**Stapling cell for sofa frames**

**Who needs it**
Makers of upholstered furniture staple wooden frames by hand. The work is noisy and tiring, and frames come out of square. They want a cell in which an operator lays in the parts, the frame is held square, and a six-axis arm staples it.

**Goals**
- Staple as many joints as possible in one clamping, and say which are left over.
- Three kinds of staple, with no stop to change over.
- At most 1.5 s per staple, including the move to it.
- Staples within 1 mm of their taught places.

**The work**
- Frames of pine, plywood and MDF: 1,470 mm long, 890 mm deep, 545 mm high, 15 kg.
- Lengths from 1,420 to 1,520 mm without rebuilding.
- Loaded from the front, underside 600 to 750 mm above the floor.

**Limits**
- Arm payload 50 kg. Tool face to ISO 9409-1-80-6-M8, so that other heads fit.
- Table and arm's foot within 2.4 x 2.1 m. The arm's sweep is fenced separately.
- At most 1,050 kg with a frame in place, without cabinet and fence.
- Concrete floor, wood dust, IP54.
- 200 V three-phase, 4.5 kW average; air at 6 bar.
- Two-channel emergency stop that cuts the drives and holds the arm.

**Business**
- 20 cells a year.
- The arm is our own product, so that we control its spares. Drives may be bought.
- Cost at most €95,000 per cell, and at most €60,000 for all tooling.

**Supplied separately**
Control cabinet, fence and main air valve.

---

**Where the arm stands**

The operator needs the whole front, so the arm goes behind the table. A gantry is the other candidate. Its bridge would have to clear the frame's top at 1,210 mm plus a head about 500 mm long, so over 1.7 m, on uprights beside the loading space. It would also need extra axes to tilt a stapler. The arm does this from one foot.

The hardest point is the front seat rail's far end. With the stapler upright, its nose is 673 mm below the wrist centre, and the wrist must reach 1,599 mm from the swivel axis. I choose a lower arm of 870 mm and a forearm of 1,025 mm with a 255 mm elbow offset, which stretch to 870 + 1,056 = 1,926 mm from the shoulder. On the floor the arm would use 1,757 mm of that. On a 463 mm pedestal it uses 1,546 mm, and the elbow stays well bent.

One joint escapes. To fire squarely into the front board's outer face, the wrist would have to be 2,113 mm from the swivel axis in depth alone, and full reach is 145 + 1,926 = 2,071 mm. So the two sides and the front come ready stapled from a flat table. The cell joins them, staples from above and puts nothing into that face.

**Holding a frame square, at more than one length**

A fixed welded mould would be stiff but would suit one length. I weld only the stand, with legs of 80 x 4 mm square tube, and screw 45 mm slotted aluminium profile onto it. Two side beams ride on linear guides; a middle beam is fixed. The length range needs 25 mm of movement per side, and the left carriages have 80 mm of rail left outward.

Five air clamps close the joints against stops, and two rests carry the back's top rail from below. The two clamps on the left beam that push along the guides give at most 377 + 450 = 827 N, while its two hand-operated rail clamps hold 2 x 1,200 N.

**Three staplers on one flange**

A tool changer would cost a trip to a rack for each kind of staple. Instead the head carries three bought staplers, each with its own pressure regulator and a 40 mm air slide. The arm hovers, and only the chosen stapler dips: 35 mm at 400 mm/s takes 0.09 s each way. The head's plates are 6061, laser-cut and dowelled, and it weighs about 33 kg by estimate.

**What each axis must carry**

Every joint has a bought servo motor with a brake, and a cycloidal reducer whose own main bearings take the overhung load. I estimate the moving masses and put 50 kg 0.43 m beyond the wrist centre, with the arm stretched level.

- Shoulder: (50 x 2.36 + 25 x 1.95 + 20 x 1.4 + 80 x 0.9 + 72 x 0.435) x 9.81 = 2.9 kN m. The motor gives 28.4 x 162 x 0.8 = 3.68 kN m, just under the reducer's 3.72.
- Elbow: about 1.1 kN m, against the reducer's 1.6.
- Bend: 50 kg with its centre 0.43 m from the wrist centre needs up to 211 N m, against 243. The wrist's own parts beyond that axis add roughly 10 N m by estimate, of which the twist reducer makes 3.2 x 9.81 x 0.137 = 4 N m, so about 20 N m remain. Roll sees no more than bend and has 250.
- Twist: 195 N m would hold the 33 kg head 0.60 m off the flange axis. Its centre lies less than 0.2 m off.
- Swivel: gravity does nothing here. Against roughly 590 kg m² stretched, the 4,900 N m peak reaches 180°/s in about 0.4 s.

The three wrist motors sit at the elbow and drive through concentric shafts. At the wrist, their 13.8 kg would add 13.8 x 9.81 x 0.97 = 131 N m at the shoulder, and their leads would cross the wrist. The price is three spur pairs and eight bevel gears. On the bend axis a ball bearing supports the second cheek.

The swivel motor stands off-centre and drives a hollow reducer through a 26:92 pair, so that the harness can rise through the middle. A full turn also needs a special stop: a fixed block would cost about 16° by its width. A sliding stop, which moves 35 mm each way, gives those degrees back.

**Iron below, aluminium above**

Base and turret are cast iron, since they barely load the drives. The lower arm, elbow housing, forearm and wrist are A356. In iron, the lower arm alone would gain roughly 65 kg and add over 200 N m at the shoulder.

At 20 cells a year, dies for the six aluminium castings can't fit the tooling budget, and iron is not die-cast, so all eight castings are sand-cast from patterns and machined on their seats. The pedestal is welded from plate and pipe, which saves a ninth pattern. Spur gears are hobbed and case-hardened; brackets are laser-cut sheet.

Soft castings need care under screws. At the shoulder's 7.8 kN m peak, ten M16 screws on a 190 mm circle must clamp with 7,800 / (0.095 x 0.15 x 10) = 55 kN each to hold by friction. Bare heads would press on the aluminium with 260 MPa; hardened 30 mm washers bring that to 118. Tightening scatter adds to this, so I still have to set a torque that keeps the grip and spares the casting.

The pedestal sees that peak plus the push of the accelerating arm. With the elbow a little bent, so that the arm's mass acts 1.1 m from the shoulder, that push is 7 kN, almost a metre above the floor plate. Together they make about 15 kN m. I allow the pedestal's tube 0.09 mrad of tilt, which is 0.2 mm at full reach. At 356 x 25 mm it tilts 15,000 x 0.41 / (210 x 10^9 x 0.000358) = 0.08 mrad.

**Lines that turn with the arm**

The harness leaves the turret in a 54 mm conduit, with free loops at shoulder and elbow. Only air, 24 V and signal lines go on to the head, in a hose of their own. The elbow could turn from -80° to +206°, but the conduit limits it to +110°, and the hose limits roll and twist to half a turn each way. Stretched is at 76°, and half a turn gives the head every heading, so I accept both.

**Putting it together**

The stand is welded, then rails, guides and clamps are screwed on. The pedestal is welded, faced and anchored. Turret, swivel reducer and base are joined on a bench and bolted down, followed by the shoulder drive, lower arm and elbow. The wrist is built on a bench, where each bevel mesh is shimmed, then joined to the forearm. Grease goes in through plugs, the harness is pulled in, and a pin gauge zeroes the axes. Several head plates, and one bearing block in the wrist, have dowel holes reamed together with their partners, so they must be replaced together.

**Check against the brief**

- Joints in one clamping: partly met. Sides and front are stapled beforehand; the front board's face gets no staples here. Access to the slats and the back seat rail is to be tested.
- Three kinds of staple: met for three that one type of stapler takes, since the three staplers are alike; others are to be tested.
- 1.5 s per staple, and 1 mm: to be tested.
- Frame size and 1,420 to 1,520 mm lengths: met.
- Front loading: met, underside at 664 mm; the parts are lifted over the front clamps, whose plates reach 735 mm.
- Payload 50 kg: met on static torque, for a load whose centre of mass is up to 0.43 m from the wrist centre; masses to be confirmed by weighing.
- Tool face: met, with a 50 H7 pilot, six M8 and an 8 mm dowel on an 80 mm circle.
- Floor space: met, 2.10 x 1.86 m.
- Mass: met by estimate, 930 kg.
- IP54: to be tested. Shaft seals are drawn; sealant for the fixed joints and foam for the turret's cable windows aren't in the model yet.
- Concrete floor: open. At 15 kN m, two of the pedestal's four M20 anchors pull with about 15 / (2 x 0.56) = 13 kN each; their depth must be worked out for the buyer's concrete.
- 200 V: met. 4.5 kW average: to be measured. Air: met, cylinders and staplers are made for 6 bar.
- Emergency stop: two channels and a brake on every axis are there; holding is to be tested.
- Cost and tooling: not costed; both totals are due before release. Sand casting, the welded pedestal and screwed profile serve them.

One more weak spot: the padded end stops of the three main axes take the arm only at teaching speed. At full speed the controller must brake first. Should it fail, the arm could break through a stop and hurt someone. This need is missed: I release no cell until a safety-rated monitor of these axes' speed and position, separate from the motion control and still missing here, cuts the drives and closes the brakes in time, as measured with 50 kg at full reach. At 180°/s, a delay of 0.1 s alone costs 18°. So I have to work out which encoders the monitor can rely on, and what speed it may allow at each distance from a stop, given its delay and the brakes' torque.

design.py (build123d, millimetres) builds the pieces and their assembly, and ends with product, the parts list, where each made piece names the folder of its shop programs. Its other words: bodies: what moves as one, the first standing still; joins: how the copies of a body hold; joints: a tree, each at 0 in the pose drawn; stops: copies that meet at the end of a range; couples: gears, screws, belts and cables; followers: pushed along until they touch; cables: drawn only; order: each copy with the way it comes from, and how far; show: about six seconds of the product at work; stands: false if it is held, hung or bolted down; mounted: what a wall, door or bench holds; pushed: stays until it is moved on; yearly: how many are made in a year; spec: the ratings, loads, sizes and flows of such a product; drives: what moves each axis; tools: tool points with their payload; tolerances: datums, sizes and fits that matter, by piece. Part 1 of 6:

FILE: design.py
"""A cell that staples sofa frames: six-axis arm, stapling head and clamping table."""

import math
from bisect import bisect
from contextlib import contextmanager
from dataclasses import dataclass, replace
from functools import cache
from itertools import accumulate

from build123d import *


# ================================================================ Features that pieces are built from

AXES = {"+X": (1, 0, 0), "-X": (-1, 0, 0), "+Y": (0, 1, 0), "-Y": (0, -1, 0), "+Z": (0, 0, 1), "-Z": (0, 0, -1)}
PITCH = {3: 0.5, 4: 0.7, 5: 0.8, 6: 1, 8: 1.25, 10: 1.5, 12: 1.75, 16: 2, 20: 2.5}
CLEARANCE = {3: 3.4, 4: 4.5, 5: 5.5, 6: 6.6, 8: 9, 10: 11, 12: 13.5, 16: 17.5, 20: 22}
COUNTERBORE = {3: 6.5, 4: 8, 5: 10, 6: 11, 8: 15, 10: 18, 12: 20, 16: 26, 20: 40}
CAP_HEAD = {3: (5.5, 2.5), 4: (7, 3), 5: (8.5, 4), 6: (10, 5), 8: (13, 6), 10: (16, 8), 12: (18, 10), 16: (24, 14), 20: (30, 17)}  # ISO 4762: head, key
WASHER = {12: (13, 24, 2.5), 16: (17, 30, 3)}  # ISO 7089, hardened: bore, outside, thickness
RIBBED_WASHER = {4: (4.3, 7, 0.5), 6: (6.4, 10, 0.7)}  # lock washers no wider than the head, for screws that clamp thin sheet
LEAD_IN, PILOT_PLAY, FIT, STOCK, DRAFT = 0.8, 0.04, 0.01, 3, 2  # FIT: what a k5 seat stands over its bore
SLOT_RUN = 3


def sin(degrees):
    return math.sin(math.radians(degrees))


def cos(degrees):
    return math.cos(math.radians(degrees))


def direction(way):
    return Vector(AXES[way]) if isinstance(way, str) else Vector(way).normalized()


def facing(way, x=0, y=0, z=0):
    """The plane through a point whose normal is that way; its own x is the piece's X, or Y if the normal is X."""
    normal = direction(way)
    along = (0, 1, 0) if abs(normal.X) > 0.99 else (1, 0, 0) if abs(normal.X) < 1e-6 else (0, 0, 1)
    return Plane((x, y, z), x_dir=along, z_dir=normal)


def carried(place, point):
    return (place * Pos(Vector(point))).position


def aimed(place, way):
    return carried(place, direction(way)) - place.position


def ring(count, circle, plane=Plane.XY, start=0):
    """Points on a bolt circle; count may be a list of angles."""
    angles = [start + 360 * k / count for k in range(count)] if isinstance(count, int) else count
    return [plane.from_local_coords((circle / 2 * cos(a), circle / 2 * sin(a), 0)) for a in angles]


def outline(corners):
    """A face in XY through corners (u, v) or (u, v, radius)."""
    points, bends = [Vector(c[0], c[1]) for c in corners], []
    for k, corner in enumerate(corners):
        here, radius = points[k], corner[2] if len(corner) > 2 else 0
        if not radius:
            bends.append((here,))
            continue
        back, on = (points[k - 1] - here).normalized(), (points[(k + 1) % len(points)] - here).normalized()
        half = back.get_angle(on) / 2
        leg = radius * cos(half) / sin(half)
        bends.append((here + back * leg, here + (back + on).normalized() * (radius / sin(half) - radius), here + on * leg))
    edges = []
    for bend, following in zip(bends, bends[1:] + bends[:1]):
        if len(bend) == 3:
            edges.append(Edge.make_three_point_arc(*bend))
        if (following[0] - bend[-1]).length > 1e-6:
            edges.append(Edge.make_line(bend[-1], following[0]))
    return Face(Wire(edges))


def box_corners(u0, u1, v0, v1, radius=0):
    return [(u0, v0, radius), (u1, v0, radius), (u1, v1, radius), (u0, v1, radius)]


def turn(profile, plane=Plane.XY, mode=Mode.ADD):
    """Revolves a profile of (radius, height) about the plane's normal."""
    section = Plane(plane.origin, x_dir=plane.x_dir, z_dir=-plane.y_dir) * outline(profile)
    return revolve(section, Axis(plane.origin, plane.z_dir), mode=mode)


def rod(d, start, end, plane=Plane.XY, mode=Mode.ADD):
    return add(Solid.make_cylinder(d / 2, abs(end - start), plane.offset(min(start, end))), mode=mode)


def slab(corners, start, end, plane=Plane.XY, mode=Mode.ADD):
    return extrude(plane.offset(start) * outline(corners), end - start, dir=plane.z_dir, mode=mode)


def block(x0, x1, y0, y1, z0, z1, radius=0, mode=Mode.ADD):
    return slab(box_corners(x0, x1, y0, y1, radius), z0, z1, mode=mode)


def drafted(corners, below, above, plane=Plane.XY, mode=Mode.ADD):
    """A convex prism that narrows by the draft to both sides of the parting plane."""
    def section_at(height):
        lean, points, moved = abs(height) * sin(DRAFT), [Vector(c[0], c[1]) for c in corners], []
        for k, corner in enumerate(corners):
            back, on = (points[k - 1] - points[k]).normalized(), (points[(k + 1) % len(points)] - points[k]).normalized()
            inner = points[k] + (back + on).normalized() * (lean / sin(back.get_angle(on) / 2))
            moved.append((inner.X, inner.Y, max(corner[2] - lean, 1) if len(corner) > 2 and corner[2] else 0))
        return (plane.offset(height) * outline(moved)).outer_wire()
    return add(Solid.make_loft([section_at(h) for h in sorted({-below, 0, above})], ruled=True), mode=mode)


def draft_off(way, at, pull, draft=DRAFT):
    """Trims a casting's face that looks that way to two slopes, which meet on the parting at a point."""
    plane, reach = Plane(at, x_dir=direction(way), z_dir=direction(way).cross(direction(pull))), 400
    slab([(0, 0), (-reach * sin(draft), reach), (60, reach), (60, -reach), (-reach * sin(draft), -reach)], -reach, reach, plane, Mode.SUBTRACT)


@dataclass(frozen=True)
class Cut:
    """A machined feature at points of a face that looks that way: it reaches depth below the face and clears rise above it.
    kind: face, rim (round a spigot), back (behind a flange), seat (a fit with a lead-in), slot (milled out), groove, spot, drill, ream or tap.
    d: a diameter, or (length, width, corner radius[, angle]). free: the diameter that is open already, or that of a groove's shaft or bore."""
    kind: str
    way: object
    at: list
    d: object
    depth: float = 0
    rise: float = 0
    free: float = 0
    through: bool = False

    def moved(self, place):
        return replace(self, way=aimed(place, self.way), at=[carried(place, p) for p in self.at])

    def shape(self):
        """The outline of a cut that isn't round."""
        length, width, radius, *angle = self.d
        return outline(box_corners(-length / 2, length / 2, -width / 2, width / 2, radius)).rotate(Axis.Z, sum(angle))

    def solids(self):
        for point in self.at:
            plane = facing(self.way, *Vector(point))
            if isinstance(self.d, tuple):
                yield Solid.extrude(plane.offset(-self.depth) * self.shape(), plane.z_dir * (self.depth + self.rise))
            elif self.kind in ("rim", "back"):
                r = self.free / 2
                profile = [(r, 0), (self.d / 2, 0), (self.d / 2, self.rise), (r, self.rise)]
                yield Solid.revolve(Plane(plane.origin, x_dir=plane.x_dir, z_dir=-plane.y_dir) * outline(profile), 360, Axis(plane.origin, plane.z_dir))
            elif self.kind == "groove" and self.d < self.free:
                yield Solid.make_cylinder(self.free, self.depth, plane.offset(-self.depth)).cut(Solid.make_cylinder(self.d / 2, self.depth, plane.offset(-self.depth)))
            elif self.kind == "seat":
                r = self.d / 2
                profile = [(0, -self.depth), (r, -self.depth), (r, -LEAD_IN), (r + LEAD_IN, 0), (0, 0)]
                yield Solid.revolve(Plane(plane.origin, x_dir=plane.x_dir, z_dir=-plane.y_dir) * outline(profile), 360, Axis(plane.origin, plane.z_dir))
            else:
                yield Solid.make_cylinder(self.d / 2, self.depth + self.rise, plane.offset(-self.depth))


def machine(cuts):
    for cut in cuts:
        add(list(cut.solids()), mode=Mode.SUBTRACT)


def moved(cuts, place):
    return [cut.moved(place) for cut in cuts]


def threads(cuts):
    """The tapped holes of a bought piece, as the product lists them."""
    return [{"male": False, "d": c.d, "pitch": PITCH[c.d], "from": Vector(p), "to": Vector(p) - direction(c.way) * c.depth} for c in cuts if c.kind == "tap" for p in c.at]


@dataclass(frozen=True)
class Bolts:
    """Cap screws through a joint face. way: toward the heads; grip: what lies between heads and face; sink: the counterbore round the heads; locked: on ribbed lock washers."""
    way: object
    at: list
    size: int
    grip: float
    length: int
    sink: float = 0
    washers: bool = False
    locked: bool = False

    def moved(self, place):
        return replace(self, way=aimed(place, self.way), at=[carried(place, p) for p in self.at])

    def heads(self):
        return [Vector(p) + direction(self.way) * self.grip for p in self.at]

    def lift(self):
        """How far washers raise the heads."""
        return WASHER[self.size][2] if self.washers else RIBBED_WASHER[self.size][2] if self.locked else 0

    def tapped(self, through=0):
        depth = through or math.ceil(self.length - self.grip - self.lift() + 3.2 * PITCH[self.size])
        return [Cut("tap", self.way, self.at, self.size, depth, through=bool(through))]

    def cleared(self):
        spot = [Cut("spot", self.way, self.heads(), WASHER[self.size][1] + 2 if self.washers else COUNTERBORE[self.size], rise=self.sink)] if self.sink else []
        return [*spot, Cut("drill", self.way, self.heads(), CLEARANCE[self.size], self.grip, through=True)]

    def drilled(self):
        """Clearance holes that are drilled from the joint face."""
        return [Cut("drill", -direction(self.way), self.at, CLEARANCE[self.size], self.grip, through=True)]


@dataclass(frozen=True)
class Dowels:
    """Pins across a joint face, half their length to each side. They are pressed into the first piece; way: toward the second."""
    way: object
    at: list
    d: int
    length: int

    def reamed(self, way, through):
        return Cut("ream", way, self.at, self.d, through or self.length / 2 + 1.5, through=bool(through))

    def first(self, through=0):
        return self.reamed(self.way, through)

    def second(self, through=0):
        return self.reamed(-direction(self.way), through)

    def slotted(self, place=Location()):
        """Where the pieces can't be reamed together, the second has a slot for the last pin. It points at the other pin or, if there is none, at the pilot on the axis."""
        pins = Dowels(aimed(place, self.way), [carried(place, p) for p in self.at], self.d, self.length)
        hole, (*others, last) = pins.second(), pins.at
        run = facing(hole.way, *last).to_local_coords(others[0] if others else place.position)
        slot = replace(hole, kind="slot", at=[last], d=(self.d + SLOT_RUN, self.d, self.d / 2, round(math.degrees(math.atan2(run.Y, run.X)), 3)))
        return [replace(hole, at=others), slot] if others else [slot]


@dataclass(frozen=True)
class Circlip:
    """A retaining ring for a shaft or a bore of diameter d."""
    standard: str
    d: int
    groove_d: float
    groove_width: float
    thick: float
    wide: float

    def name(self):
        return f"{'Bore' if self.groove_d > self.d else 'Shaft'} circlip {self.d}"


@dataclass(frozen=True)
class Retainer:
    """A circlip that bears on a face at height z, from above (side 1) or below (side -1)."""
    clip: Circlip
    z: float
    side: int

    def groove(self):
        clip = self.clip
        return Cut("groove", "+Z", [(0, 0, self.z + clip.groove_width * (self.side > 0))], clip.groove_d, clip.groove_width, free=clip.d)


CLIP_12, CLIP_25, CLIP_40 = Circlip("DIN 471", 12, 11.5, 1.1, 1, 1.7), Circlip("of flat wire, SW", 25, 24, 1.3, 1.2, 2.3), Circlip("DIN 471", 40, 37.5, 1.85, 1.75, 4.4)
CLIP_28, CLIP_42, CLIP_68 = Circlip("DIN 472", 28, 29.4, 1.3, 1.2, 2.9), Circlip("DIN 472", 42, 44.5, 1.85, 1.75, 4.1), Circlip("DIN 472", 68, 71, 2.65, 2.5, 6.1)


def zero_hole(plane, angle, radius, height):
    """A reamed hole that points at a joint's axis, which is the plane's normal. With the joint at zero, a two-pin gauge enters the holes of both its links"""
    at = ring([angle], 2 * radius, plane.offset(height))[0]
    return Cut("ream", at - plane.offset(height).origin, [at], 6, 6, rise=1)


def plug_holes(plugs, wall):
    """Spot-faced and tapped through a cast wall into a grease room."""
    return [Cut("spot", plugs.way, plugs.at, 18, rise=7), *plugs.tapped(through=wall)]


# ---- Lofted bodies: rows (x, y0, y1, z0, z1, fullness, parting height)

def section(x, y0, y1, z0, z1, fullness, mid, slope):
    """A superellipse across X whose halves lean in from the parting by the draft."""
    y, half, edges = (y0 + y1) / 2, (y1 - y0) / 2, []
    for high in (z1 - mid, z0 - mid):
        lean = min(slope * abs(high), 0.6 * half)
        turns = [k * math.pi / 400 for k in range(401)]
        rise = [abs(math.sin(t)) ** (2 / fullness) if 0 < k < 400 else 0 for k, t in enumerate(turns)]
        fine = [Vector(x, y + (half - lean * r) * math.copysign(abs(math.cos(t)) ** (2 / fullness), math.cos(t)), mid + high * r) for t, r in zip(turns, rise)]
        run = [0, *accumulate((b - a).length for a, b in zip(fine, fine[1:]))]
        spots = [(bisect(run, s := run[-1] * k / 12) - 1, s) for k in range(1, 12)]
        points = [fine[0], *(fine[i] + (fine[i + 1] - fine[i]) * ((s - run[i]) / (run[i + 1] - run[i])) for i, s in spots), fine[-1]]
        ways = [Vector(0, -lean, way * high).normalized() * (run[-1] / 12) for way in (1, -1)]
        edges.append(Edge.make_spline(points, ways, parameters=list(range(13)), scale=False))
    return Wire(edges)


def rounded(row, depth, how):
    """Rows that close an end over depth: a "barrel" about Z, or "flat" with an edge of that radius."""
    x, y0, y1, z0, z1, fullness, mid = row
    y, rows = (y0 + y1) / 2, []
    for f in (0.12, 0.2, 0.3, 0.4, 0.5, 0.6, 0.7, 0.8, 0.87, 0.93, 0.97, 0.99, 1):
        fy, fz, edge = (f, 1 - (1 - f) ** 4 * 1.3, 0) if how == "barrel" else (1, 1, abs(depth) * (1 - f))
        rows.append((x + depth * (1 - math.sqrt(1 - f * f)), y + (y0 - y) * fy + edge, y + (y1 - y) * fy - edge, mid + (z0 - mid) * fz + edge, mid + (z1 - mid) * fz - edge, fullness, mid))
    return rows


def even(rows):
    """Rows at even steps, on curves through the given ones that never overshoot."""
    steps = [math.hypot(b[0] - a[0], max(abs(v - u) for u, v in zip(a[1:5], b[1:5]))) for a, b in zip(rows, rows[1:])]
    rates = [[(v - u) / h for u, v in zip(a, b)] for a, b, h in zip(rows, rows[1:], steps)]
    slopes = [rates[0], *([2 * p * q / (p + q) if p * q > 0 else 0 for p, q in zip(a, b)] for a, b in zip(rates, rates[1:])), rates[-1]]
    out, count = [], min(max(round(sum(steps) / 15), 16), 40)
    for i in range(count):
        s, k = i * sum(steps) / (count - 1), 0
        while k < len(steps) - 1 and s > steps[k]:
            s, k = s - steps[k], k + 1
        t, h = s / steps[k], steps[k]
        out.append([(1 + 2 * t) * (1 - t) ** 2 * a + t * (1 - t) ** 2 * h * p + t * t * (3 - 2 * t) * b + t * t * (t - 1) * h * q for a, b, p, q in zip(rows[k], rows[k + 1], slopes[k], slopes[k + 1])])
    return out


def flowing(rows, wall=0, start=None, end=None, at=Plane.XY):
    """A smooth solid through the rows, or with wall the room inside it. start, end: (depth, how) as for rounded."""
    def beside(k):
        return rows[max(k - 1, 0)], rows[min(k + 1, len(rows) - 1)]

    def slope(k, i):
        a, b = beside(k)
        return (b[i] - a[i]) / (b[0] - a[0])

    rows = [(r[0], *(r[i] + wall * math.hypot(1, slope(k, i)) * (1 if i % 2 else -1) for i in range(1, 5)), *r[5:]) for k, r in enumerate(rows)]
    for way, how in ((1, start), (-1, end)):
        first, *rest = rows[::way]
        first = (first[0] + way * wall, *first[1:])
        rows = ((rounded(first, way * max(how[0] - wall, 4), how[1]) if how else [first]) + rest)[::way]
    rows = even(rows)
    steep = [min(math.hypot(1, max(abs(slope(k, 1)), abs(slope(k, 2)))), 4) for k in range(len(rows))]
    return Solid.make_loft([at * section(*r, sin(DRAFT) * s) for r, s in zip(rows, steep)])


UPRIGHT = Plane((0, 0, 0), x_dir=(0, 0, 1), z_dir=(0, 1, 0))  # rows are then (z, x0, x1, y0, y1, fullness, parting y)
SIDE = Plane.XZ  # corners are (x, z); heights run along -Y


# ---- Gears and keys

@dataclass(frozen=True)
class Key:
    """A parallel key after DIN 6885-1, or in a tube the low form of DIN 6885-3, sunk into a shaft of diameter d."""
    d: float
    width: float
    height: float
    length: float
    sunk: float

    def name(self):
        return f"Key {self.width}x{self.height}x{self.length}"

    def top(self):
        return self.d / 2 - self.sunk + self.height

    def keyway(self, start, end):
        block(0, self.top() + 0.2, -self.width / 2, self.width / 2, start, end, mode=Mode.SUBTRACT)

    def seat(self, *heights):
        return Cut("slot", "+X", [(self.d / 2, 0, z) for z in heights], (self.width, self.length, self.width / 2), self.sunk, rise=1)

    def stand(self, z):
        slab(box_corners(-self.width / 2, self.width / 2, z - self.length / 2, z + self.length / 2, self.width / 2), self.d / 2 - self.sunk, self.top(), Plane.YZ)


def involute(module, teeth, backlash, steps=4):
    """One flank of a 20 degree tooth from root to tip, as (radius, half the tooth's angle in radians)."""
    pitch = module * teeth / 2
    base, root, tip = pitch * cos(20), pitch - 1.25 * module, pitch + module

    def unrolled(r):
        return math.sqrt((r / base) ** 2 - 1) - math.acos(base / r)

    low = max(base, root)
    radii = [low + (tip - low) * k / steps for k in range(steps + 1)]
    flank = [(r, (math.pi * module / 2 - backlash) / (2 * pitch) + unrolled(pitch) - unrolled(r)) for r in radii]
    return [(root, flank[0][1]), *flank] if root < base else flank


@dataclass(frozen=True)
class Spur:
    module: float
    teeth: int
    start: float
    end: float
    backlash: float = 0.12

    def tip(self):
        return self.module * (self.teeth / 2 + 1)

    def cut_teeth(self):
        """Takes the gaps out of a blank; a tooth stands on +X."""
        flank, edges, step = involute(self.module, self.teeth, self.backlash), [], 2 * math.pi / self.teeth

        def point(r, a):
            return Vector(r * math.cos(a), r * math.sin(a), self.start)

        for k in range(self.teeth):
            up, down = [point(r, k * step - a) for r, a in flank], [point(r, k * step + a) for r, a in flank[::-1]]
            edges += [Edge.make_spline(up), Edge.make_line(up[-1], down[0]), Edge.make_spline(down), Edge.make_line(down[-1], point(flank[0][0], (k + 1) * step - flank[0][1]))]
        gaps = Face(Wire.make_circle(self.tip() + 2, Plane.XY.offset(self.start)), [Wire(edges)])
        extrude(gaps, self.end - self.start, dir=(0, 0, 1), mode=Mode.SUBTRACT)


def meshing(wheel, pinion, toward):
    """The angle of a pinion that stands in that direction from a wheel at angle 0."""
    return toward + 180 + 180 / pinion.teeth + toward * wheel.teeth / pinion.teeth


@dataclass(frozen=True)
class Bevel:
    """A bevel gear with its apex at the origin, its hub toward +Z and a tooth and the keyway on +X."""
    module: float
    teeth: int
    cone: float
    toe: float
    back: float
    hub_d: float
    key: Key

    def key_at(self):
        return self.back - 0.5 - self.key.length / 2


# ================================================================ The arm

SHOULDER_FORWARD, SHOULDER_HEIGHT, LOWER_ARM, ELBOW_OFFSET, FOREARM, TO_FLANGE = 145, 540, 870, 255, 1025, 175
ROBOT_AT, PEDESTAL_HEIGHT = (310, 1060), 463
SWIVEL, LEAN, ELBOW_UP, BEND = 57, 36, 11, 65

BASE = Pos(*ROBOT_AT, PEDESTAL_HEIGHT) * Rot(0, 0, 180)
TURRET = BASE * Rot(0, 0, SWIVEL)
LOWER = TURRET * Pos(SHOULDER_FORWARD, 0, SHOULDER_HEIGHT) * Rot(0, LEAN, 0)
ELBOW = LOWER * Pos(0, 0, LOWER_ARM) * Rot(0, -ELBOW_UP, 0)
FORE = ELBOW * Pos(0, 0, ELBOW_OFFSET)
WRIST = FORE * Pos(FOREARM, 0, 0)
SWING = WRIST * Rot(0, BEND, 0)
HEAD = Pos(carried(SWING, (TO_FLANGE, 0, 0)))
WORLD = Location()


# ---- The three main axes: about 2 degrees past each end of its range, each meets a buffer that sits in a spot-face
SWIVEL_RANGE, SHOULDER_RANGE, ELBOW_RANGE, OVERRUN, BUMPER_HEIGHT = (-180, 180), (-90, 135), (-80, 206), 2, 8


def bumper_at(way, x, y, z):
    return Bolts(way, [(x, y, z)], 8, 0, 10)


def bumper_seat(bumper):
    return [Cut("spot", bumper.way, bumper.at, 44, rise=8), *bumper.tapped()]


# ---- Bought reducers: z runs from the carrier's output face into the unit. Their screws are class 12.9; a pilot centres each carrier on its link, and a dowel in a radial slot clocks it

@dataclass(frozen=True, eq=False)
class Reducer:
    name: str
    ratio: float
    kilograms: float
    length: float
    carrier_d: float
    body_d: float
    flange_d: float
    flange: tuple
    input_d: float
    input_from: float
    bore: float
    case_bolts: Bolts
    carrier_bolts: Bolts
    dowels: Dowels
    spigot_d: float = 0


J1 = Reducer("hollow cycloidal reducer, 1960 N m, ratio 35", 35, 52, 105, 260, 300, 345, (55, 85), 110, 60, 84,
             Bolts("-Z", ring(16, 322, Plane.XY.offset(85), 11.25), 12, 30, 50), Bolts("-Z", ring(9, 190), 16, 23, 45, sink=8), Dowels("-Z", ring([20], 190), 12, 24))
J2 = Reducer("cycloidal reducer, 3724 N m, ratio 162", 162, 44, 125, 245, 284, 325, (55, 85), 56, 70, 0,
             Bolts("-Z", ring(16, 304, Plane.XY.offset(85), 11.25), 12, 30, 50), Bolts("-Z", ring(10, 190), 16, 28, 55, sink=8, washers=True), Dowels("-Z", ring([18], 190), 12, 24))
J3 = Reducer("cycloidal reducer, 1600 N m, ratio 156", 156, 22.1, 93, 182, 208, 250, (43, 68), 50, 55, 0,
             Bolts("-Z", ring(12, 226, Plane.XY.offset(68), 15), 10, 25, 45), Bolts("-Z", ring(10, 140), 12, 22, 45, sink=8, washers=True), Dowels("-Z", ring([18], 140), 12, 24))
J4 = Reducer("hollow cycloidal reducer, 265 N m, ratio 41", 41, 7, 68, 124, 136, 166, (13, 31), 56, 20, 30,
             Bolts("-Z", ring(16, 151, Plane.XY.offset(31), 11.25), 6, 18, 30), Bolts("-Z", ring(12, 110, start=15), 6, 16, 30), Dowels("-Z", ring([0], 110), 6, 16))
J5 = Reducer("cycloidal reducer, 412 N m, ratio 41", 41, 6.3, 65, 118, 136, 170, (42, 57), 22, 0, 0,
             Bolts("+Z", ring(12, 154, Plane.XY.offset(42), 15), 6, 23, 35), Bolts("+Z", ring([0, 42, -42, 84, -84, 126, -126], 96), 8, 58, 70, sink=7), Dowels("-Z", ring([21], 96), 6, 16), spigot_d=64)
J6 = Reducer("cycloidal reducer, 245 N m, ratio 81", 81, 3.2, 52, 86, 104, 128, (12, 30), 14, 20, 0,
             Bolts("-Z", ring(12, 116, Plane.XY.offset(30), 15), 5, 18, 30), Bolts("+Z", ring([60, 120, 180, 240, 300], 68), 8, 44, 55, sink=8), Dowels("-Z", ring([14], 64), 6, 16), spigot_d=50)
SPIGOT, SKIRT = 4, 9

J1_FACE, J2_FACE, J3_FACE, J4_FACE, J5_FACE, FLANGE_THICK = 150, -125, -113, 853, -42, 12
J1_AT = Pos(0, 0, J1_FACE)                                           # in base and turret
J2_IN_TURRET = facing("+Y", SHOULDER_FORWARD, J2_FACE, SHOULDER_HEIGHT).location
J2_IN_ARM = facing("+Y", 0, J2_FACE, 0).location
J3_IN_ARM = facing("+Y", 0, J3_FACE, LOWER_ARM).location
J3_IN_ELBOW = facing("+Y", 0, J3_FACE, 0).location
J4_IN_FOREARM = facing("-X", J4_FACE).location
J4_IN_WRIST = facing("-X", J4_FACE - FOREARM).location
J5_AT = facing("-Y", 0, J5_FACE).location                            # in wrist housing and swing body
J6_IN_SWING = facing("-X", TO_FLANGE - FLANGE_THICK).location
J6_IN_HEAD = Pos(0, 0, FLANGE_THICK)


# ---- Bought servo motors: the flange face is z = 0 and the shaft points to +Z

@dataclass(frozen=True)
class Motor:
    name: str
    kilograms: float
    frame: float
    length: float
    flange: float
    pilot_d: float
    shaft: float
    key: Key
    key_at: float
    circle: float
    screw: tuple

    def bolts(self):
        return Bolts("-Z", ring(4, self.circle, start=45), self.screw[0], self.flange, self.screw[1])


BIG_KEY, SMALL_KEY = Key(35, 10, 8, 50, 5), Key(19, 6, 6, 25, 3.5)
BIG_MOTOR = Motor("AC servo motor 4.4 kW 200 V, 28.4 N m, 5000 rpm, with 24 V brake and absolute encoder", 23, 180, 255, 18, 114.3, 79, BIG_KEY, 51, 200, (12, 35))
ELBOW_MOTOR = Motor("AC servo motor 2.9 kW 200 V, 18.6 N m, 5000 rpm, with 24 V brake and absolute encoder", 19, 180, 222, 18, 114.3, 79, BIG_KEY, 51, 200, (12, 35))
WRIST_MOTOR = Motor("AC servo motor 1 kW 200 V, 3.18 N m, 6000 rpm, with 24 V brake and absolute encoder", 4.6, 80, 200, 8, 70, 40, SMALL_KEY, 25, 90, (6, 20))
PILOT_HEIGHT = 3
BRAKE_SPAN = (-0.8, -0.62)  # as shares of a motor's length; the encoder sits behind it
SOCKET_PLACES, SOCKET_REACH = (0.52, 0.88), 0.68  # the keyed sockets for power and encoder, as shares of a motor's length and frame

# ---- J1 spur stage and harness tube
SWIVEL_WHEEL, SWIVEL_PINION = Spur(2.5, 92, 0, 22, 0.18), Spur(2.5, 26, 49, 77, 0.18)
SWIVEL_CENTRES = SWIVEL_WHEEL.module * (SWIVEL_WHEEL.teeth + SWIVEL_PINION.teeth) / 2
SWIVEL_PAD, WHEEL_SEAT, WHEEL_BORE = 348, 124, 100
SWIVEL_MOTOR_AT = facing("-Z", -SWIVEL_CENTRES, 0, SWIVEL_PAD).location * Rot(0, 0, 90)
WHEEL_BOLTS = Bolts("+Z", ring(6, 126), 8, SWIVEL_WHEEL.end, 35)
TUBE_D, TUBE_BORE, TUBE_FLANGE_D, TUBE_FLANGE, TUBE_TOP = 80, 70, 98, 5, 332
SEAL_D, SEAL_WIDTH, CEILING = 100, 10, 310

# ---- Base
FOOT, FOOT_THICK, DRUM_R, COLLAR_TOP, BOX_BACK, BOX_HALF, BOX_TOP = 500, 30, 208, 228, -370, 135, 222
BASE_BOLTS = Bolts("+Z", [(sx * a, sy * b, 0) for sx in (1, -1) for sy in (1, -1) for a, b in ((218, 160), (160, 218))], 20, FOOT_THICK - 2, 60, sink=6)
BASE_DOWELS = Dowels("+Z", [(232, y, 0) for y in (-130, 130)], 12, 40)
HARNESS_D, HARNESS_LIFT, CLAMP_SCREW = 54, 37, Bolts("+Z", [(0, 0, 0)], 6, 6, 16)
BASE_CLAMP_AT = Plane((-150, -HARNESS_D / 2 - 14, 127), x_dir=(0, 1, 0), z_dir=(0, 0, -1)).location  # under the deck; it takes the harness's twist off the sockets
BOX_PLAN, SOCKET_PLATE = box_corners(BOX_BACK - 60, -120, -BOX_HALF - 4, BOX_HALF + 4), 5  # the box runs on as the print of its core
PLATE_BOLTS = Bolts("-X", [(BOX_BACK, y, z) for y in (-112, 0, 112) for z in (38, 198)], 6, SOCKET_PLATE, 14)
BOX_FLOOR, LUG, LOCK_WASHER = 12, 1.5, (6.4, 11, 0.7)
EARTH_BOLT = Bolts("-X", [(BOX_BACK + 10, -48, 66)], 6, LUG + LOCK_WASHER[2], 10)  # behind the connector plate
# The swivel turns more than once from stop to stop: the turret's dog takes a trailing stop along by its nose, until that meets an end of its pocket in the box's top
TRAIL_LENGTH, TRAIL_WIDTH, TRAIL_HEIGHT, TRAIL_PLAY = 120, 45, 41, 0.5
TRAIL_NOSE_HALF, TRAIL_NOSE_THICK, TRAIL_NOSE_HEIGHT, DOG_HALF = 12, 17, 14, 16
TRAIL_AT = Pos(-220, 0, BOX_TOP - 1 - TRAIL_HEIGHT) * Rot(0, 0, 90)  # it slides along X, and its nose stands on its -Y edge
TRAIL_TRAVEL = round(DOG_HALF + TRAIL_NOSE_HALF + (-TRAIL_AT.position.X - (TRAIL_WIDTH - TRAIL_NOSE_THICK) / 2) * sin(OVERRUN))
TRAIL_POCKET = (TRAIL_LENGTH + 2 * (BUMPER_HEIGHT + TRAIL_TRAVEL), TRAIL_WIDTH + 2 * TRAIL_PLAY)
TRAIL_BUMPERS = [bumper_at(way, s * TRAIL_LENGTH / 2, 0, TRAIL_HEIGHT / 2) for way, s in (("+X", 1), ("-X", -1))]
KEEPER_D, KEEPER_HEAD, KEEPER = 10, 16, Bolts("+Z", [(0, 8, 0)], 8, 30, 43)  # a shoulder screw after ISO 7379 keeps it in the pocket
BASE_CUTS = [
    Cut("face", "-Z", [(-60, 0, 0)], (640, 520, 0), rise=STOCK + 1),
    *moved(J1.carrier_bolts.cleared(), J1_AT), *BASE_DOWELS.slotted(),
    *moved([Cut("face", "+Z", [(19, 0, 0)], (36, 72, 9), rise=STOCK + 5), *CLAMP_SCREW.tapped()], BASE_CLAMP_AT),
    Cut("seat", "+Z", [(0, 0, J1_FACE + 8)], J1.carrier_d, 8, free=70),
    Cut("face", "+Z", [(0, 0, J1_FACE + 8)], 316, rise=STOCK + 2, free=70),
    Cut("seat", "+Z", [(0, 0, J1_FACE)], TUBE_FLANGE_D, TUBE_FLANGE, free=66), *J1.dowels.slotted(J1_AT),
    *moved([Cut("slot", "+Z", [(0, 0, TRAIL_HEIGHT + 1)], (*TRAIL_POCKET[::-1], 8.5), TRAIL_HEIGHT + 1, rise=1), *KEEPER.tapped()], TRAIL_AT),
    BASE_BOLTS.cleared()[0], *BASE_BOLTS.drilled(),
    Cut("face", "-X", [(BOX_BACK, 0, 112)], (290, 240, 0), rise=STOCK + 1),
    *PLATE_BOLTS.tapped(), Cut("spot", "-X", EARTH_BOLT.at, 26, rise=10), *EARTH_BOLT.tapped(),
]
ON_PLATE = facing("-X", BOX_BACK - SOCKET_PLATE, 0, 118).location  # the connector plate's outer face
POWER_AT, SIGNAL_AT, USER_AT, AIR_AT, BOARD_AT = (ON_PLATE * Pos(u, v) for u, v in ((-76, 0), (-30, 0), (18, -32), (18, 32), (70, 0)))
SOCKETS, SOCKET_WIDTH, ROUND_HOLE = {"Power socket": (140, 108, 130), "Signal socket": (113, 82, 103)}, (43, 35), 26  # length, cut-out and screws of heavy-duty housings of size 24 B and 16 B
SOCKET_BOLTS = {name: Bolts("+Z", [(x, s * span / 2, 0) for x in (-16, 16) for s in (-1, 1)], 4, 5, 10) for name, (_, _, span) in SOCKETS.items()}
ROUND_BOLTS = Bolts("+Z", [(0, -22, 0), (0, 22, 0)], 4, 5, 10)
BOARD_SIZE, BOARD_THICK, STANDOFF, STANDOFF_D = (50, 110), 1.6, 12, 4.2
BOARD_BOLTS = Bolts("+Z", [(x, y, 0) for x in (-20, 20) for y in (-50, 50)], 3, BOARD_THICK, 6)
HATCH, HATCH_WINDOW = (66, 142), (54, 114)  # the board comes out on this cover, on its lead, for a change of cell
HATCH_BOLTS = Bolts("+Z", [(x, y, 0) for x in (-22, 22) for y in (-64, 64)], 4, 3, 8, locked=True)

# ---- Turret
TOWER = [(262, -222, 352, -48, 182, 3.5, 0), (300, -246, 372, -48, 200, 3.5, 0), (345, -256, 366, -48, 200, 3.5, 0), (395, -276, 334, -48, 190, 3.5, 0), (450, -284, 322, -47, 180, 3.5, 0),
         (540, -222, 322, -46, 166, 3.5, 0), (607, -134, 308, -45, 152, 3.5, 0), (660, -50, 278, -44, 136, 3.5, 0), (700, 35, 228, -40, 112, 3.5, 0)]
TURRET_WALL, SHOULDER_R, SHOULDER_PAD, DECK_TOP = 11, 184, 112, 326
J1_JOINT, J2_JOINT = J1_FACE + J1.flange[1], J2_FACE + J2.flange[1]
SHOULDER_AXIS = facing("+Y", SHOULDER_FORWARD, 0, SHOULDER_HEIGHT)
SHOULDER_MOTOR_AT = facing("-Y", SHOULDER_FORWARD, SHOULDER_PAD, SHOULDER_HEIGHT).location * Rot(0, 0, 180)
TURRET_PLUGS = Bolts("+Y", ring([90, 270], 216, SHOULDER_AXIS.offset(SHOULDER_PAD)), 10, 0, 10)
BUMPER_AT = bumper_at("+Z", -5, -165, DECK_TOP - 3)
SWIVEL_DOG = [(180, 248), (202, BOX_TOP + 3), (232, BOX_TOP + 3, 4), (262, 270), (180, 270)]  # under the nose: x and z
STOP_LEAN, STOP_RADIUS, STOP_BACKING = 135, 210, 22  # the shoulder's forward buffer, on a lug of the far flank
ON_SHOULDER_STOP = Pos(SHOULDER_FORWARD, 0, SHOULDER_HEIGHT) * Rot(0, STOP_LEAN, 0)
FORWARD_BUMPER = bumper_at("-X", BUMPER_HEIGHT, -90, STOP_RADIUS).moved(ON_SHOULDER_STOP)
DECK_PLUGS = Bolts("+Z", [(x, -140, DECK_TOP - 3) for x in (-90, 90)], 10, 0, 10)
RIM_CLAMP_AT = Plane((0, -211, 302), x_dir=(0, 0, -1), z_dir=(0, -1, 0)).location
TURRET_CUTS = [
    Cut("face", "-Z", [(0, 0, J1_JOINT)], 400, rise=STOCK + 5, free=280),
    Cut("seat", "-Z", [(0, 0, J1_JOINT)], J1.body_d, 32, free=280),
    *moved(J1.case_bolts.tapped(), J1_AT),
    Cut("face", "-Z", [(0, 0, CEILING + 2)], 124, rise=6, free=76),
    Cut("seat", "-Z", [(0, 0, CEILING + 2)], SEAL_D, SEAL_WIDTH, free=76),
    Cut("face", "+Z", [(-SWIVEL_CENTRES, 0, SWIVEL_PAD)], (182, 182, 10), rise=9),
    Cut("seat", "+Z", [(-SWIVEL_CENTRES, 0, SWIVEL_PAD)], BIG_MOTOR.pilot_d, 42, free=100),
    *moved(BIG_MOTOR.bolts().tapped(), SWIVEL_MOTOR_AT),
    *bumper_seat(BUMPER_AT), *plug_holes(DECK_PLUGS, 14),
    Cut("face", "+Y", [(SHOULDER_FORWARD, SHOULDER_PAD, SHOULDER_HEIGHT)], 252, rise=STOCK + 1, free=100),
    Cut("seat", "+Y", [(SHOULDER_FORWARD, SHOULDER_PAD, SHOULDER_HEIGHT)], BIG_MOTOR.pilot_d, 33, free=100),
    *moved(BIG_MOTOR.bolts().tapped(), SHOULDER_MOTOR_AT), *TURRET_PLUGS.tapped(through=32),
    Cut("face", "-Y", [(SHOULDER_FORWARD, J2_JOINT, SHOULDER_HEIGHT)], 372, rise=12, free=264),
    Cut("seat", "-Y", [(SHOULDER_FORWARD, J2_JOINT, SHOULDER_HEIGHT)], J2.body_d, 43, free=264),
    *moved(J2.case_bolts.tapped(), J2_IN_TURRET),
    *moved([Cut("face", "+Z", [(19, 0, 0)], (34, 72, 9), rise=4), *CLAMP_SCREW.tapped()], RIM_CLAMP_AT),
]

# ---- Lower arm
ARM_PARTING, ARM_WALL, COVER = -195, 13, 3
ARM_ROWS = [(z, x0, x1, y0, y1, 4.5, ARM_PARTING) for z, x0, x1, y0, y1 in [
    (-182, -188, 178, -268, -123), (10, -192, 174, -270, -123), (140, -204, 126, -276, -121), (320, -198, 82, -280, -119), (430, -188, 66, -280, -119),
    (555, -168, 60, -276, -120), (700, -158, 80, -264, -121), (860, -130, 122, -250, -118), (995, -126, 124, -248, -118)]]
ARM_ENDS = dict(start=(182, "barrel"), end=(125, "barrel"), at=UPRIGHT)
ARM_LUGS = ((68, 655), (62, 450))  # on the front edge: x and z
J2_OPENING, J2_COVER_FACE, J3_OPENING, J3_COVER_FACE = 240, -276, 184, -256
J2_COVER_BOLTS = Bolts("-Y", ring(6, J2_OPENING + 24, facing("-Y", 0, J2_COVER_FACE)), 6, COVER, 16, locked=True)
J3_COVER_BOLTS = Bolts("-Y", ring(6, J3_OPENING + 24, facing("-Y", 0, J3_COVER_FACE, LOWER_ARM)), 6, COVER, 16, locked=True)
OVAL, OVAL_AT = (120, 88), facing("+Y", -72, -134, 480).location * Rot(0, 0, 58)
OVAL_BOLTS = Bolts("+Z", [(-48, 0, 0), (48, 0, 0)], 6, COVER, 16, locked=True)
CLAMP_BOLTS = Bolts("-Y", [(-6, -284, z) for z in (620, 330)], 6, 6, 16)
# Two dogs on the arm's inner side meet the shoulder's forward buffer and the two buffers on the elbow housing's neck: corners are (x, z)
ELBOW_BUMPERS = [bumper_at("-Z", 153, -84, 48), bumper_at("-X", 84, -84, 134)]  # on the elbow housing, for the lower and the upper end
DOG_BACKING, DOG_ROOT, SHOULDER_DOG_TOP, ELBOW_DOG_TOP = -144, -135, -68, -60


def in_arm(place, corners):
    return [(point.X, point.Z, 4) for point in (carried(place, (x, 0, z)) for x, z, *_ in corners)]


def elbow_dog_face(end, overrun, *across):
    """The dog's face that lies on a buffer when the elbow has overrun that end: how far its two corners are from the buffer's middle."""
    bumper = ELBOW_BUMPERS[end]
    way = direction(bumper.way)
    points = [Vector(bumper.at[0]) + way * BUMPER_HEIGHT - Vector(way.Z, 0, way.X) * step for step in across]
    return in_arm(Pos(0, 0, LOWER_ARM) * Rot(0, -ELBOW_RANGE[end] - overrun, 0), [(point.X, point.Z) for point in points])


SHOULDER_DOG = in_arm(Rot(0, STOP_LEAN - SHOULDER_RANGE[1] - OVERRUN, 0), [(1, STOP_RADIUS + 19), (-64, STOP_RADIUS + 12), (-64, STOP_RADIUS - 30), (1, STOP_RADIUS - 22)])
ELBOW_DOG = elbow_dog_face(0, -OVERRUN, -25, 18) + elbow_dog_face(1, OVERRUN, 25, -24)
LEANING_BACK = Pos(SHOULDER_FORWARD, 0, SHOULDER_HEIGHT) * Rot(0, SHOULDER_RANGE[0] - OVERRUN, 0)
REAR_STRIKE = carried(LEANING_BACK.inverse(), Vector(BUMPER_AT.at[0]) + (0, 0, BUMPER_HEIGHT))  # where the arm's back meets the rear buffer
ARM_CUTS = [
    Cut("face", "+Y", [(0, J2_FACE + 6, 0)], 304, rise=STOCK + 1, free=100),
    Cut("seat", "+Y", [(0, J2_FACE + 6, 0)], J2.carrier_d, 6, free=100),
    Cut("face", "+Y", [(0, J3_FACE + 5, LOWER_ARM)], 224, rise=STOCK + 1, free=70),
    Cut("seat", "+Y", [(0, J3_FACE + 5, LOWER_ARM)], J3.carrier_d, 5, free=70),
    Cut("face", "+Y", [OVAL_AT.position], (OVAL[0] + 4, OVAL[1] + 4, OVAL[1] / 2 + 2, 58), rise=16), *moved(OVAL_BOLTS.tapped(), OVAL_AT),
    Cut("face", "-Y", [(0, J2_COVER_FACE, 0)], 300, rise=STOCK + 1, free=230), *J2_COVER_BOLTS.tapped(),
    Cut("face", "-Y", [(0, J3_COVER_FACE, LOWER_ARM)], 244, rise=STOCK + 3, free=174), *J3_COVER_BOLTS.tapped(),
    *moved(J2.carrier_bolts.cleared(), J2_IN_ARM), *J2.dowels.slotted(J2_IN_ARM), *moved(J3.carrier_bolts.cleared(), J3_IN_ARM), *J3.dowels.slotted(J3_IN_ARM),
    Cut("spot", "-Y", CLAMP_BOLTS.at, 48, rise=STOCK + 1), *CLAMP_BOLTS.tapped(),
]

# ---- Elbow housing with the three spur pairs of the wrist
GEAR_CASE = [(-120, 10, 84, -36, 70, 3, 0), (-62, 10, 152, -42, 90, 3.5, 0), (25, 20, 196, -52, 100, 4, 0), (100, 66, 222, -90, 108, 4.5, 0), (160, 106, 232, -110, 112, 5.5, 0),
             (255, 110, 233, -112, 112, 6, 0), (320, 110, 232, -102, 102, 6, 0), (387, 112, 226, -60, 60, 6, 0)]
ELBOW_R, ELBOW_PAD, ELBOW_BACK, ELBOW_FRONT, ELBOW_TOP, ELBOW_SIDE = 152, 72, 118, 236, 380, 112
ELBOW_BOSSES = [((142, 200, 296, 340), 109), ((146, 196, 232, 292), 115)]  # on the near side: x and z, and how far they stand out
BUMPER_BOSS = [(78, 108, 4), (126, 42, 4), (181, 42, 6), (181, 162), (78, 162, 6)]  # on the far side, under the elbow's two buffers: x and z
J3_JOINT = J3_FACE + J3.flange[1]
ELBOW_MOTOR_AT = facing("-Y", 0, ELBOW_PAD).location
# The three pairs lie close behind a thin wall, so that each pinion's teeth stand over its motor's shaft; each gear is small enough for the next pinion to pass it.
GEAR_FLOOR, GEAR_FACE, GEAR_PLANES, GEAR_MODULE = 130, 9, {"twist": 131, "bend": 141.5, "roll": 152}, 1.5
TEETH = {"roll": (75, 27), "bend": (69, 27), "twist": (52, 44)}  # of gear and pinion
MOTOR_ANGLES = {"roll": 90, "bend": -30, "twist": 210}  # about the forearm, from its left side upward
WRIST_MOTOR_AT = {axis: facing("+X", ELBOW_BACK).location * Pos(ring([a], GEAR_MODULE * sum(TEETH[axis]))[0]) for axis, a in MOTOR_ANGLES.items()}
SOCKETS_TURNED = {"roll": -90, "bend": -90, "twist": 0}
WRIST_MOTOR_PLACES = {axis: at * Rot(0, 0, SOCKETS_TURNED[axis]) for axis, at in WRIST_MOTOR_AT.items()}
ON_FOREARM_AXIS = Pos(0, 0, ELBOW_OFFSET)
FOREARM_PILOT, FOREARM_BOLTS = 170, Bolts("+X", ring(12, 198, facing("+X", ELBOW_FRONT), 15), 10, 19, 35)
PACK_PLATE, PACK_FLOOR = 6, 2
PACK_BOLTS = Bolts("+Z", [(x, y, ELBOW_TOP) for x in (152, 198) for y in (-22, 22)], 8, PACK_PLATE + PACK_FLOOR, 20)
BRACKET, HARNESS_PLATE = 3, 8
SEAT_6001, SEAT_3905, SEAT_6008 = (d - 2 * FIT for d in (28, 42, 68))  # N7 bores; a shoulder and a circlip hold each outer ring endwise
SEAT_6811 = 72 + 2 * FIT  # a G7 bore, in which the bend axis's second bearing floats
BRACKET_BOLTS = Bolts("+Y", [(150, ELBOW_SIDE, 128), (150, ELBOW_SIDE, 158)], 8, HARNESS_PLATE, 20)
ELBOW_PLUGS = Bolts("+Y", ring([90, 270], 208, facing("+Y", 0, ELBOW_PAD)), 10, 0, 10)
GEAR_PLUGS = [Bolts(way, [(178, s * (ELBOW_SIDE - STOCK), ELBOW_OFFSET)], 10, 0, 10) for way, s in (("+Y", 1), ("-Y", -1))]
ELBOW_CUTS = [
    Cut("face", "-Y", [(0, J3_JOINT, 0)], 256, rise=STOCK + 1, free=190),
    Cut("seat", "-Y", [(0, J3_JOINT, 0)], J3.body_d, 32, free=190),
    *moved(J3.case_bolts.tapped(), J3_IN_ELBOW),
    Cut("face", "+Y", [(0, ELBOW_PAD, 0)], 250, rise=STOCK + 1, free=100),
    Cut("seat", "+Y", [(0, ELBOW_PAD, 0)], ELBOW_MOTOR.pilot_d, 32, free=100),
    *moved(ELBOW_MOTOR.bolts().tapped(), ELBOW_MOTOR_AT), *ELBOW_PLUGS.tapped(through=31),
    Cut("face", "+Y", [(150, ELBOW_SIDE, 143)], (56, 76, 10), rise=STOCK + 2), *BRACKET_BOLTS.tapped(),
    *(cut for plug in GEAR_PLUGS for cut in plug_holes(plug, 11)),
    Cut("face", "+Z", [(170, 0, ELBOW_TOP)], (136, 150, 0), rise=10), *PACK_BOLTS.tapped(),
    Cut("face", "-X", [(ELBOW_BACK, 0, 282)], (240, 216, 10), rise=14),
    *moved([cut.moved(at) for at in WRIST_MOTOR_AT.values() for cut in (
        Cut("seat", "-Z", [(0, 0, 0)], WRIST_MOTOR.pilot_d, 25), *(replace(tap, depth=19) for tap in WRIST_MOTOR.bolts().tapped()))], ON_FOREARM_AXIS),
    *moved([Cut("face", "+X", [(ELBOW_FRONT, 0, 0)], 236, rise=10, free=154), Cut("seat", "+X", [(ELBOW_FRONT, 0, 0)], FOREARM_PILOT, 28, free=154), *FOREARM_BOLTS.tapped(),
            Cut("face", "+X", [(GEAR_FLOOR, 0, 0)], 88, rise=STOCK + 1), Cut("face", "+X", [(GEAR_FLOOR - STOCK, 0, 0)], 22, rise=STOCK)], ON_FOREARM_AXIS),
    *(cut for bumper in ELBOW_BUMPERS for cut in bumper_seat(bumper)),
]

# ---- Forearm: profiles are (radius, x)
FOREARM_END, RAIL_PADS, RAIL_PAD_TOP = J4_FACE - J4.flange[1], (345, 745), 85
FOREARM_SKIN = [(0, 222), (88, 222), (89, 230), (112, 233), (112, 257), (84, 261, 4), (76, 280, 20), (69, 422, 4), (59, 432, 4), (59, 712, 6), (78, 726, 8), (81, 812), (84, 816), (84, 830), (0, 830)]
FOREARM_CORE = [(0, 170), (27, 172), (27, 258, 3), (66, 274, 8), (61, 412), (51, 426), (51, 734, 6), (25, 738), (25, 752), (68, 754, 6), (68, 770), (64, 780), (64, 890), (0, 896)]
RAIL_BOLTS = Bolts("+Z", [(x + dx, 0, RAIL_PAD_TOP) for x in RAIL_PADS for dx in (-10, 10)], 6, BRACKET, 14, locked=True)
FOREARM_PLUGS = [Bolts(way, [(777, 0, s * 77)], 10, 0, 10) for way, s in (("+Z", 1), ("-Z", -1))]
ROLL_SEAL, BULKHEAD = (40, 55, 7), 750  # a wall with a seal on the roll shaft keeps the roll reducer's grease out of the tube
ROLL_BEARING = ELBOW_FRONT  # where the roll shaft's locating bearing begins
FOREARM_CLIP = Retainer(CLIP_68, ROLL_BEARING, -1)
FOREARM_CUTS = [
    Cut("face", "-X", [(ELBOW_FRONT - 6, 0, 0)], 190, rise=8, free=46),
    Cut("rim", "-X", [(ELBOW_FRONT, 0, 0)], 232, rise=7, free=FOREARM_PILOT - 3 * PILOT_PLAY),
    Cut("seat", "-X", [(ELBOW_FRONT - 6, 0, 0)], SEAT_6008, 21, free=46), replace(FOREARM_CLIP.groove(), way="-Z", at=[(0, 0, ROLL_BEARING - CLIP_68.groove_width)]).moved(facing("+X").location),
    Cut("back", "+X", [(ELBOW_FRONT + FOREARM_BOLTS.grip, 0, 0)], 228, rise=10, free=179), *FOREARM_BOLTS.drilled(),
    Cut("face", "+X", [(FOREARM_END, 0, 0)], 176, rise=8, free=120),
    Cut("seat", "+X", [(FOREARM_END, 0, 0)], J4.body_d, 40, free=120),
    *moved(J4.case_bolts.tapped(), J4_IN_FOREARM),
    Cut("face", "+X", [(BULKHEAD, 0, 0)], 72, rise=STOCK + 1, free=46), Cut("seat", "+X", [(BULKHEAD, 0, 0)], ROLL_SEAL[1], ROLL_SEAL[2], free=46),
    Cut("face", "+Z", [(x, 0, RAIL_PAD_TOP) for x in RAIL_PADS], (48, 40, 9), rise=STOCK + 1), *RAIL_BOLTS.tapped(), *(cut for plug in FOREARM_PLUGS for cut in plug_holes(plug, 14)),
]

# ---- The three concentric shafts: z runs forward along the forearm
KEY_10, KEY_12, KEY_16, KEY_25, KEY_40 = Key(10, 3, 3, 14, 1.8), Key(12, 4, 4, 14, 2.5), Key(16, 5, 5, 14, 3), Key(25, 8, 5, 18, 3.1), Key(40, 12, 6, 28, 3.9)
BEND_MITRE = Bevel(2, 28, 45, 21.5, 53.5, 38, KEY_25)
BEND_MITRE_ON_REDUCER = replace(BEND_MITRE, back=36.5, key=KEY_16)
TWIST_MITRE = Bevel(1.5, 25, 45, 12.5, 28, 22, KEY_12)
CROSS_MITRE = replace(TWIST_MITRE, key=KEY_10)
ANGLE_BEVEL = Bevel(1.5, 20, 22.5, 29, 44, 20, KEY_10)
APEX = 118  # the inclined shaft meets the bend axis and the flange axis this far from the wrist centre
INCLINE = APEX * math.sqrt(2)
NEEDLE_12, NEEDLE_25, STEADY = (12, 16, 10), (25, 32, 16), (12, 15.9, 20)
BEARINGS = {"6001": (12, 28, 8), "3905": (25, 42, 13), "6811": (55, 72, 9), "6008": (40, 68, 15)}
# The bend and twist shafts are precision shafting, ground to h6 and induction-hardened to 60 HRC as it is sold, so needle rollers run on them.
# The bend shaft is located at the wrist; the twist shaft is located on it, by a thrust ball bearing, a gear's hub and a circlip at each end. Both are free to grow at the elbow.
# The bend shaft's ends are ground square, to the length that leaves the end play between these bearings.
# Each bevel gear bears on a ring whose thickness is chosen to set its backlash.
THRUST, END_PLAY, MITRE_SPACER, BEVEL_SHIM, REDUCER_SHIM = (12, 21, 5), 0.05, (25, 30, 4), (10, 16, 1), (16, 22, 1)
WRIST_HUBS = {"roll": (66, 29, 72, 54), "bend": (46, 12, 32, 35), "twist": (24, 0, 14.5, 0)}  # diameter, the bore's start and end, and the recess in which the next hub turns
HUB_SEATS = {axis: (GEAR_PLANES[axis] + start, GEAR_PLANES[axis] + end) for axis, (_, start, end, _) in WRIST_HUBS.items()}
ROLL_SPACER = (40, 48, ROLL_BEARING - HUB_SEATS["roll"][1])
BEND_BEARING = -BEND_MITRE.back - MITRE_SPACER[2] - BEARINGS["3905"][2]  # where it begins, from the wrist centre
TWIST_HUBS = (HUB_SEATS["twist"][1], FOREARM - TWIST_MITRE.back)

SHAFTS = {  # diameter, bore, from, to, key
    "roll": (40, 28, HUB_SEATS["roll"][0] - 4, J4_FACE - J4.input_from - 2, KEY_40),
    "bend": (25, 15.6, TWIST_HUBS[0] + THRUST[2] + END_PLAY, TWIST_HUBS[1] - THRUST[2] - END_PLAY, KEY_25),
    "twist": (12, 0, HUB_SEATS["twist"][0] - 2.5, FOREARM - TWIST_MITRE.toe + 2.5, KEY_12),
}
SHAFT_CLIPS = {
    "roll": [Retainer(CLIP_40, HUB_SEATS["roll"][0], -1), Retainer(CLIP_40, ROLL_BEARING + BEARINGS["6008"][2], 1)],
    "bend": [Retainer(CLIP_25, HUB_SEATS["bend"][0], -1), Retainer(CLIP_25, HUB_SEATS["bend"][1], 1), Retainer(CLIP_25, FOREARM + BEND_BEARING, -1)],
    "twist": [Retainer(CLIP_12, HUB_SEATS["twist"][0], -1), Retainer(CLIP_12, FOREARM - TWIST_MITRE.toe, 1)],
}
SHAFT_KEYS = {"roll": (HUB_SEATS["roll"][1] - 16, J4_FACE - 44), "bend": (sum(HUB_SEATS["bend"]) / 2, FOREARM - BEND_MITRE.key_at()), "twist": (sum(HUB_SEATS["twist"]) / 2, FOREARM - TWIST_MITRE.key_at())}
# The twist shaft runs on a needle bearing in each end of the bend shaft. Between them a steady bush, whose rubber ribs grip the unground bore, keeps it from whirling.
NEEDLES = {"roll": [SHAFTS["roll"][2]], "bend": [SHAFTS["bend"][2], SHAFTS["bend"][3] - NEEDLE_12[2]]}
STEADY_AT = (sum(SHAFTS["bend"][2:4]) - STEADY[2]) / 2

# ---- Wrist housing, its origin at the wrist centre
NECK_BACK, NECK_BORE, SLEEVE_FACE, SLEEVE_PILOT = J4_FACE - FOREARM, 62, 38, 32
NECK_SKIN = [(0, NECK_BACK - 12), (73, NECK_BACK - 12), (74, NECK_BACK + 18), (48, NECK_BACK + 24, 3), (43, -128, 20), (38, -90, 40), (38, 0), (0, 0)]
WRIST_HEAD = [(0, J5_FACE - 7), (58, J5_FACE - 7), (60, J5_FACE + 19, 2), (46, J5_FACE + 22, 3), (46, 20, 8), (26, SLEEVE_FACE + 5), (0, SLEEVE_FACE + 5)]
PIVOT_FROM, PIVOT_CAP = 47, (34, 60, 2)  # the bend axis's second bearing, and the ring that clamps it to the cross sleeve
BEND_SEAL = (60, 72, 4)  # in the cheek's bore inboard of that bearing: it runs on the cross sleeve's flange, and closes the twist drive's grease room
BEND_SEAL_FROM = PIVOT_FROM - BEND_SEAL[2] - 0.5
PIVOT_TO, PIVOT_R = PIVOT_FROM + BEARINGS["6811"][2], BEARINGS["6811"][0] / 2
SLEEVE_BOLTS = Bolts("+Z", ring(6, 46, Plane.XY.offset(SLEEVE_FACE), 30), 4, PIVOT_TO + PIVOT_CAP[2] - SLEEVE_FACE, 30)
ON_BEND_AXIS = facing("+Y").location
WRIST_PLUGS = [Bolts(way, [(0, 0, s * 45)], 10, 0, 10) for way, s in (("+Z", 1), ("-Z", -1))]  # inlet and outlet for the mitres' and the bend reducer's grease
WRIST_CUTS = [
    Cut("face", "-X", [(NECK_BACK - 4, 0, 0)], 156, rise=8, free=48),
    Cut("seat", "-X", [(NECK_BACK - 4, 0, 0)], J4.carrier_d, 4, free=48),
    Cut("seat", "-X", [(NECK_BACK, 0, 0)], 70, 4, free=48),
    Cut("seat", "-X", [(NECK_BACK + 4, 0, 0)], NECK_BORE, 62, free=48),
    Cut("back", "+X", [(NECK_BACK + J4.carrier_bolts.grip, 0, 0)], 152, rise=10, free=98),
    *moved(J4.carrier_bolts.drilled(), J4_IN_WRIST), *J4.dowels.slotted(J4_IN_WRIST),
    Cut("face", "-Y", [(0, J5_FACE, 0)], 126, rise=8, free=50),
    Cut("seat", "-Y", [(0, J5_FACE, 0)], J5.spigot_d, 24, free=50),
    *moved(J5.carrier_bolts.tapped(), J5_AT), *J5.dowels.slotted(J5_AT),
    Cut("face", "+Y", [(0, SLEEVE_FACE, 0)], 66, rise=STOCK + 3, free=24),
    Cut("seat", "+Y", [(0, SLEEVE_FACE, 0)], SLEEVE_PILOT, 18, free=24), *moved(SLEEVE_BOLTS.tapped(through=16), ON_BEND_AXIS),
    *(cut for plug in WRIST_PLUGS for cut in plug_holes(plug, 11)),
]

# ---- Swing body, its x toward the flange
J5_JOINT, J6_JOINT, COVER_FACE, COVER_TOP, CHEEK_IN = J5_FACE - J5.flange[0], TO_FLANGE - FLANGE_THICK - J6.flange[1], 88, 121, 42
SHIELD = [(-70, -38, 8), (-28, -68, 10), (52, -68, 60), (132, -56, 8), (132, 56, 8), (52, 68, 60), (-28, 68, 10), (-70, 38, 8)]  # x and z
SHIELD_ROOM = [(-52, -26, 8), (-22, -50, 10), (50, -50, 40), (114, -39, 8), (114, 39, 8), (50, 50, 40), (-22, 50, 10), (-52, 26, 8)]
SHIELD_PANEL, PANEL_HEIGHT = [(-26, -50, 6), (52, -50, 40), (108, -36, 6), (108, 36, 6), (52, 50, 40), (-26, 50, 6)], 3  # it stands proud of the cover
SHIELD_BOLTS = Bolts("+Y", [(x, COVER_FACE, s * z) for s in (1, -1) for x, z in ((-59, 29), (-20, 59), (52, 58), (122, 46))], 5, 8, 20, sink=28)
BRIDGE = [(55, -80, 60, -4, 4, 3, 0), (80, -82, 70, -41, 41, 3, 0), (104, -74, 74, -62, 62, 2.7, 0), (122, -68, 70, -66, 66, 2.2, 0), (140, -66, 67, -66, 66, 2.05, 0)]
BEND_RANGE = 125
LEDGE, LEDGE_HALF = 70, 35  # the inclined shaft's block is dowelled and screwed to two ledges, and its meshes are set with the cover off
IDLER_BOLTS = Bolts("+Y", [(x, LEDGE, z) for x in (62, 94) for z in (-28, 28)], 6, 8, 20, sink=20)
IDLER_DOWELS = Dowels("+Y", [(78, LEDGE, z) for z in (-28, 28)], 6, 16)
# Some 3 degrees past each end of the bend, the swing body's hollow comes down on the wrist housing's neck: these two castings are the hard stop.
SWING_PLUG = Bolts("-Z", [(101, -20, -51)], 10, 0, 10)  # the outlet of the twist drive's grease, beside that stop
SWING_CUTS = [
    Cut("face", "-Y", [(0, J5_JOINT, 0)], 196, rise=10, free=120),
    Cut("seat", "-Y", [(0, J5_JOINT, 0)], J5.body_d, 42, free=120),
    *moved(J5.case_bolts.tapped(), J5_AT),
    Cut("face", "+Y", [(32, COVER_FACE, 0)], (220, 150, 0), rise=STOCK + 4), *SHIELD_BOLTS.tapped(),
    Cut("face", "+Y", [(0, PIVOT_TO + 1, 0)], 82, rise=8, free=59), Cut("seat", "+Y", [(0, PIVOT_TO + 1, 0)], SEAT_6811, 18, free=59),
    Cut("face", "+Y", [(78, LEDGE, 0)], (58, 2 * LEDGE_HALF + 6, 8), rise=STOCK + 1), *IDLER_BOLTS.tapped(), IDLER_DOWELS.first(),
    Cut("spot", "-Z", SWING_PLUG.at, 18, rise=14), *SWING_PLUG.tapped(through=22),
    Cut("face", "+X", [(J6_JOINT, 10, 0)], (176, 150, 0), rise=10),
    Cut("seat", "+X", [(J6_JOINT, 0, 0)], J6.body_d, 23, free=88),
    *moved(J6.case_bolts.tapped(), J6_IN_SWING),
]
INCLINED = facing((1, -1, 0), 0, APEX).location * Rot(0, 0, 90)  # z runs from the bend axis toward the flange axis
IDLER_BEARINGS = (ANGLE_BEVEL.back + BEVEL_SHIM[2], INCLINE - ANGLE_BEVEL.back - BEVEL_SHIM[2] - BEARINGS["6001"][2])  # each lies right behind its bevel gear
IDLER_CLIP = Retainer(CLIP_28, IDLER_BEARINGS[1] + BEARINGS["6001"][2], 1)
IDLER_FROM, IDLER_TO, IDLER_R, IDLER_HALF = 43, 125.5, 17, 18
SHIELD_PLUG = Bolts("+Y", [(28, COVER_TOP - 3, 0)], 10, 0, 10)
SHIELD_CUTS = [Cut("face", "-Y", [(32, COVER_FACE, 0)], (220, 150, 0), rise=STOCK + 1), *SHIELD_BOLTS.cleared(), *plug_holes(SHIELD_PLUG, 11)]

ZERO_HOLES = {  # the twist's second hole is the tool flange's dowel hole
    "Base": [zero_hole(Plane.XY, -120, 196, 200)],
    "Turret": [zero_hole(Plane.XY, -120, 214, 290), zero_hole(SHOULDER_AXIS, 0, 183, -20)],
    "Lower arm": [zero_hole(facing("+Y"), 0, 176, ARM_PARTING), zero_hole(facing("+Y", z=LOWER_ARM), 180, 129, ARM_PARTING)],
    "Elbow housing": [zero_hole(facing("+Y"), 180, 151, -20)],
    "Forearm": [zero_hole(facing("+X"), -90, 80.5, 794)],
    "Wrist housing": [zero_hole(facing("+X"), -90, 73.5, NECK_BACK + 6), zero_hole(facing("+Y"), 105, 59, J5_FACE + 9)],
    "Swing body": [zero_hole(facing("+Y"), 105, 87.5, -62), zero_hole(facing("+X"), 90, 66, 124)],
}

# The tool flange mates with ISO 9409-1-80-6-M8: 100 across, a 50 H7 pilot, six M8 and an 8 dowel on an 80 circle.
FLANGE_D, FLANGE_PILOT, ADAPTER_THICK = 100, 50, 45
TOOL_BOLTS = Bolts("-Z", ring(6, 80, start=30), 8, 24, 35, sink=ADAPTER_THICK - 24)
TOOL_DOWEL = Dowels("-Z", [(40, 0, 0)], 8, 16)
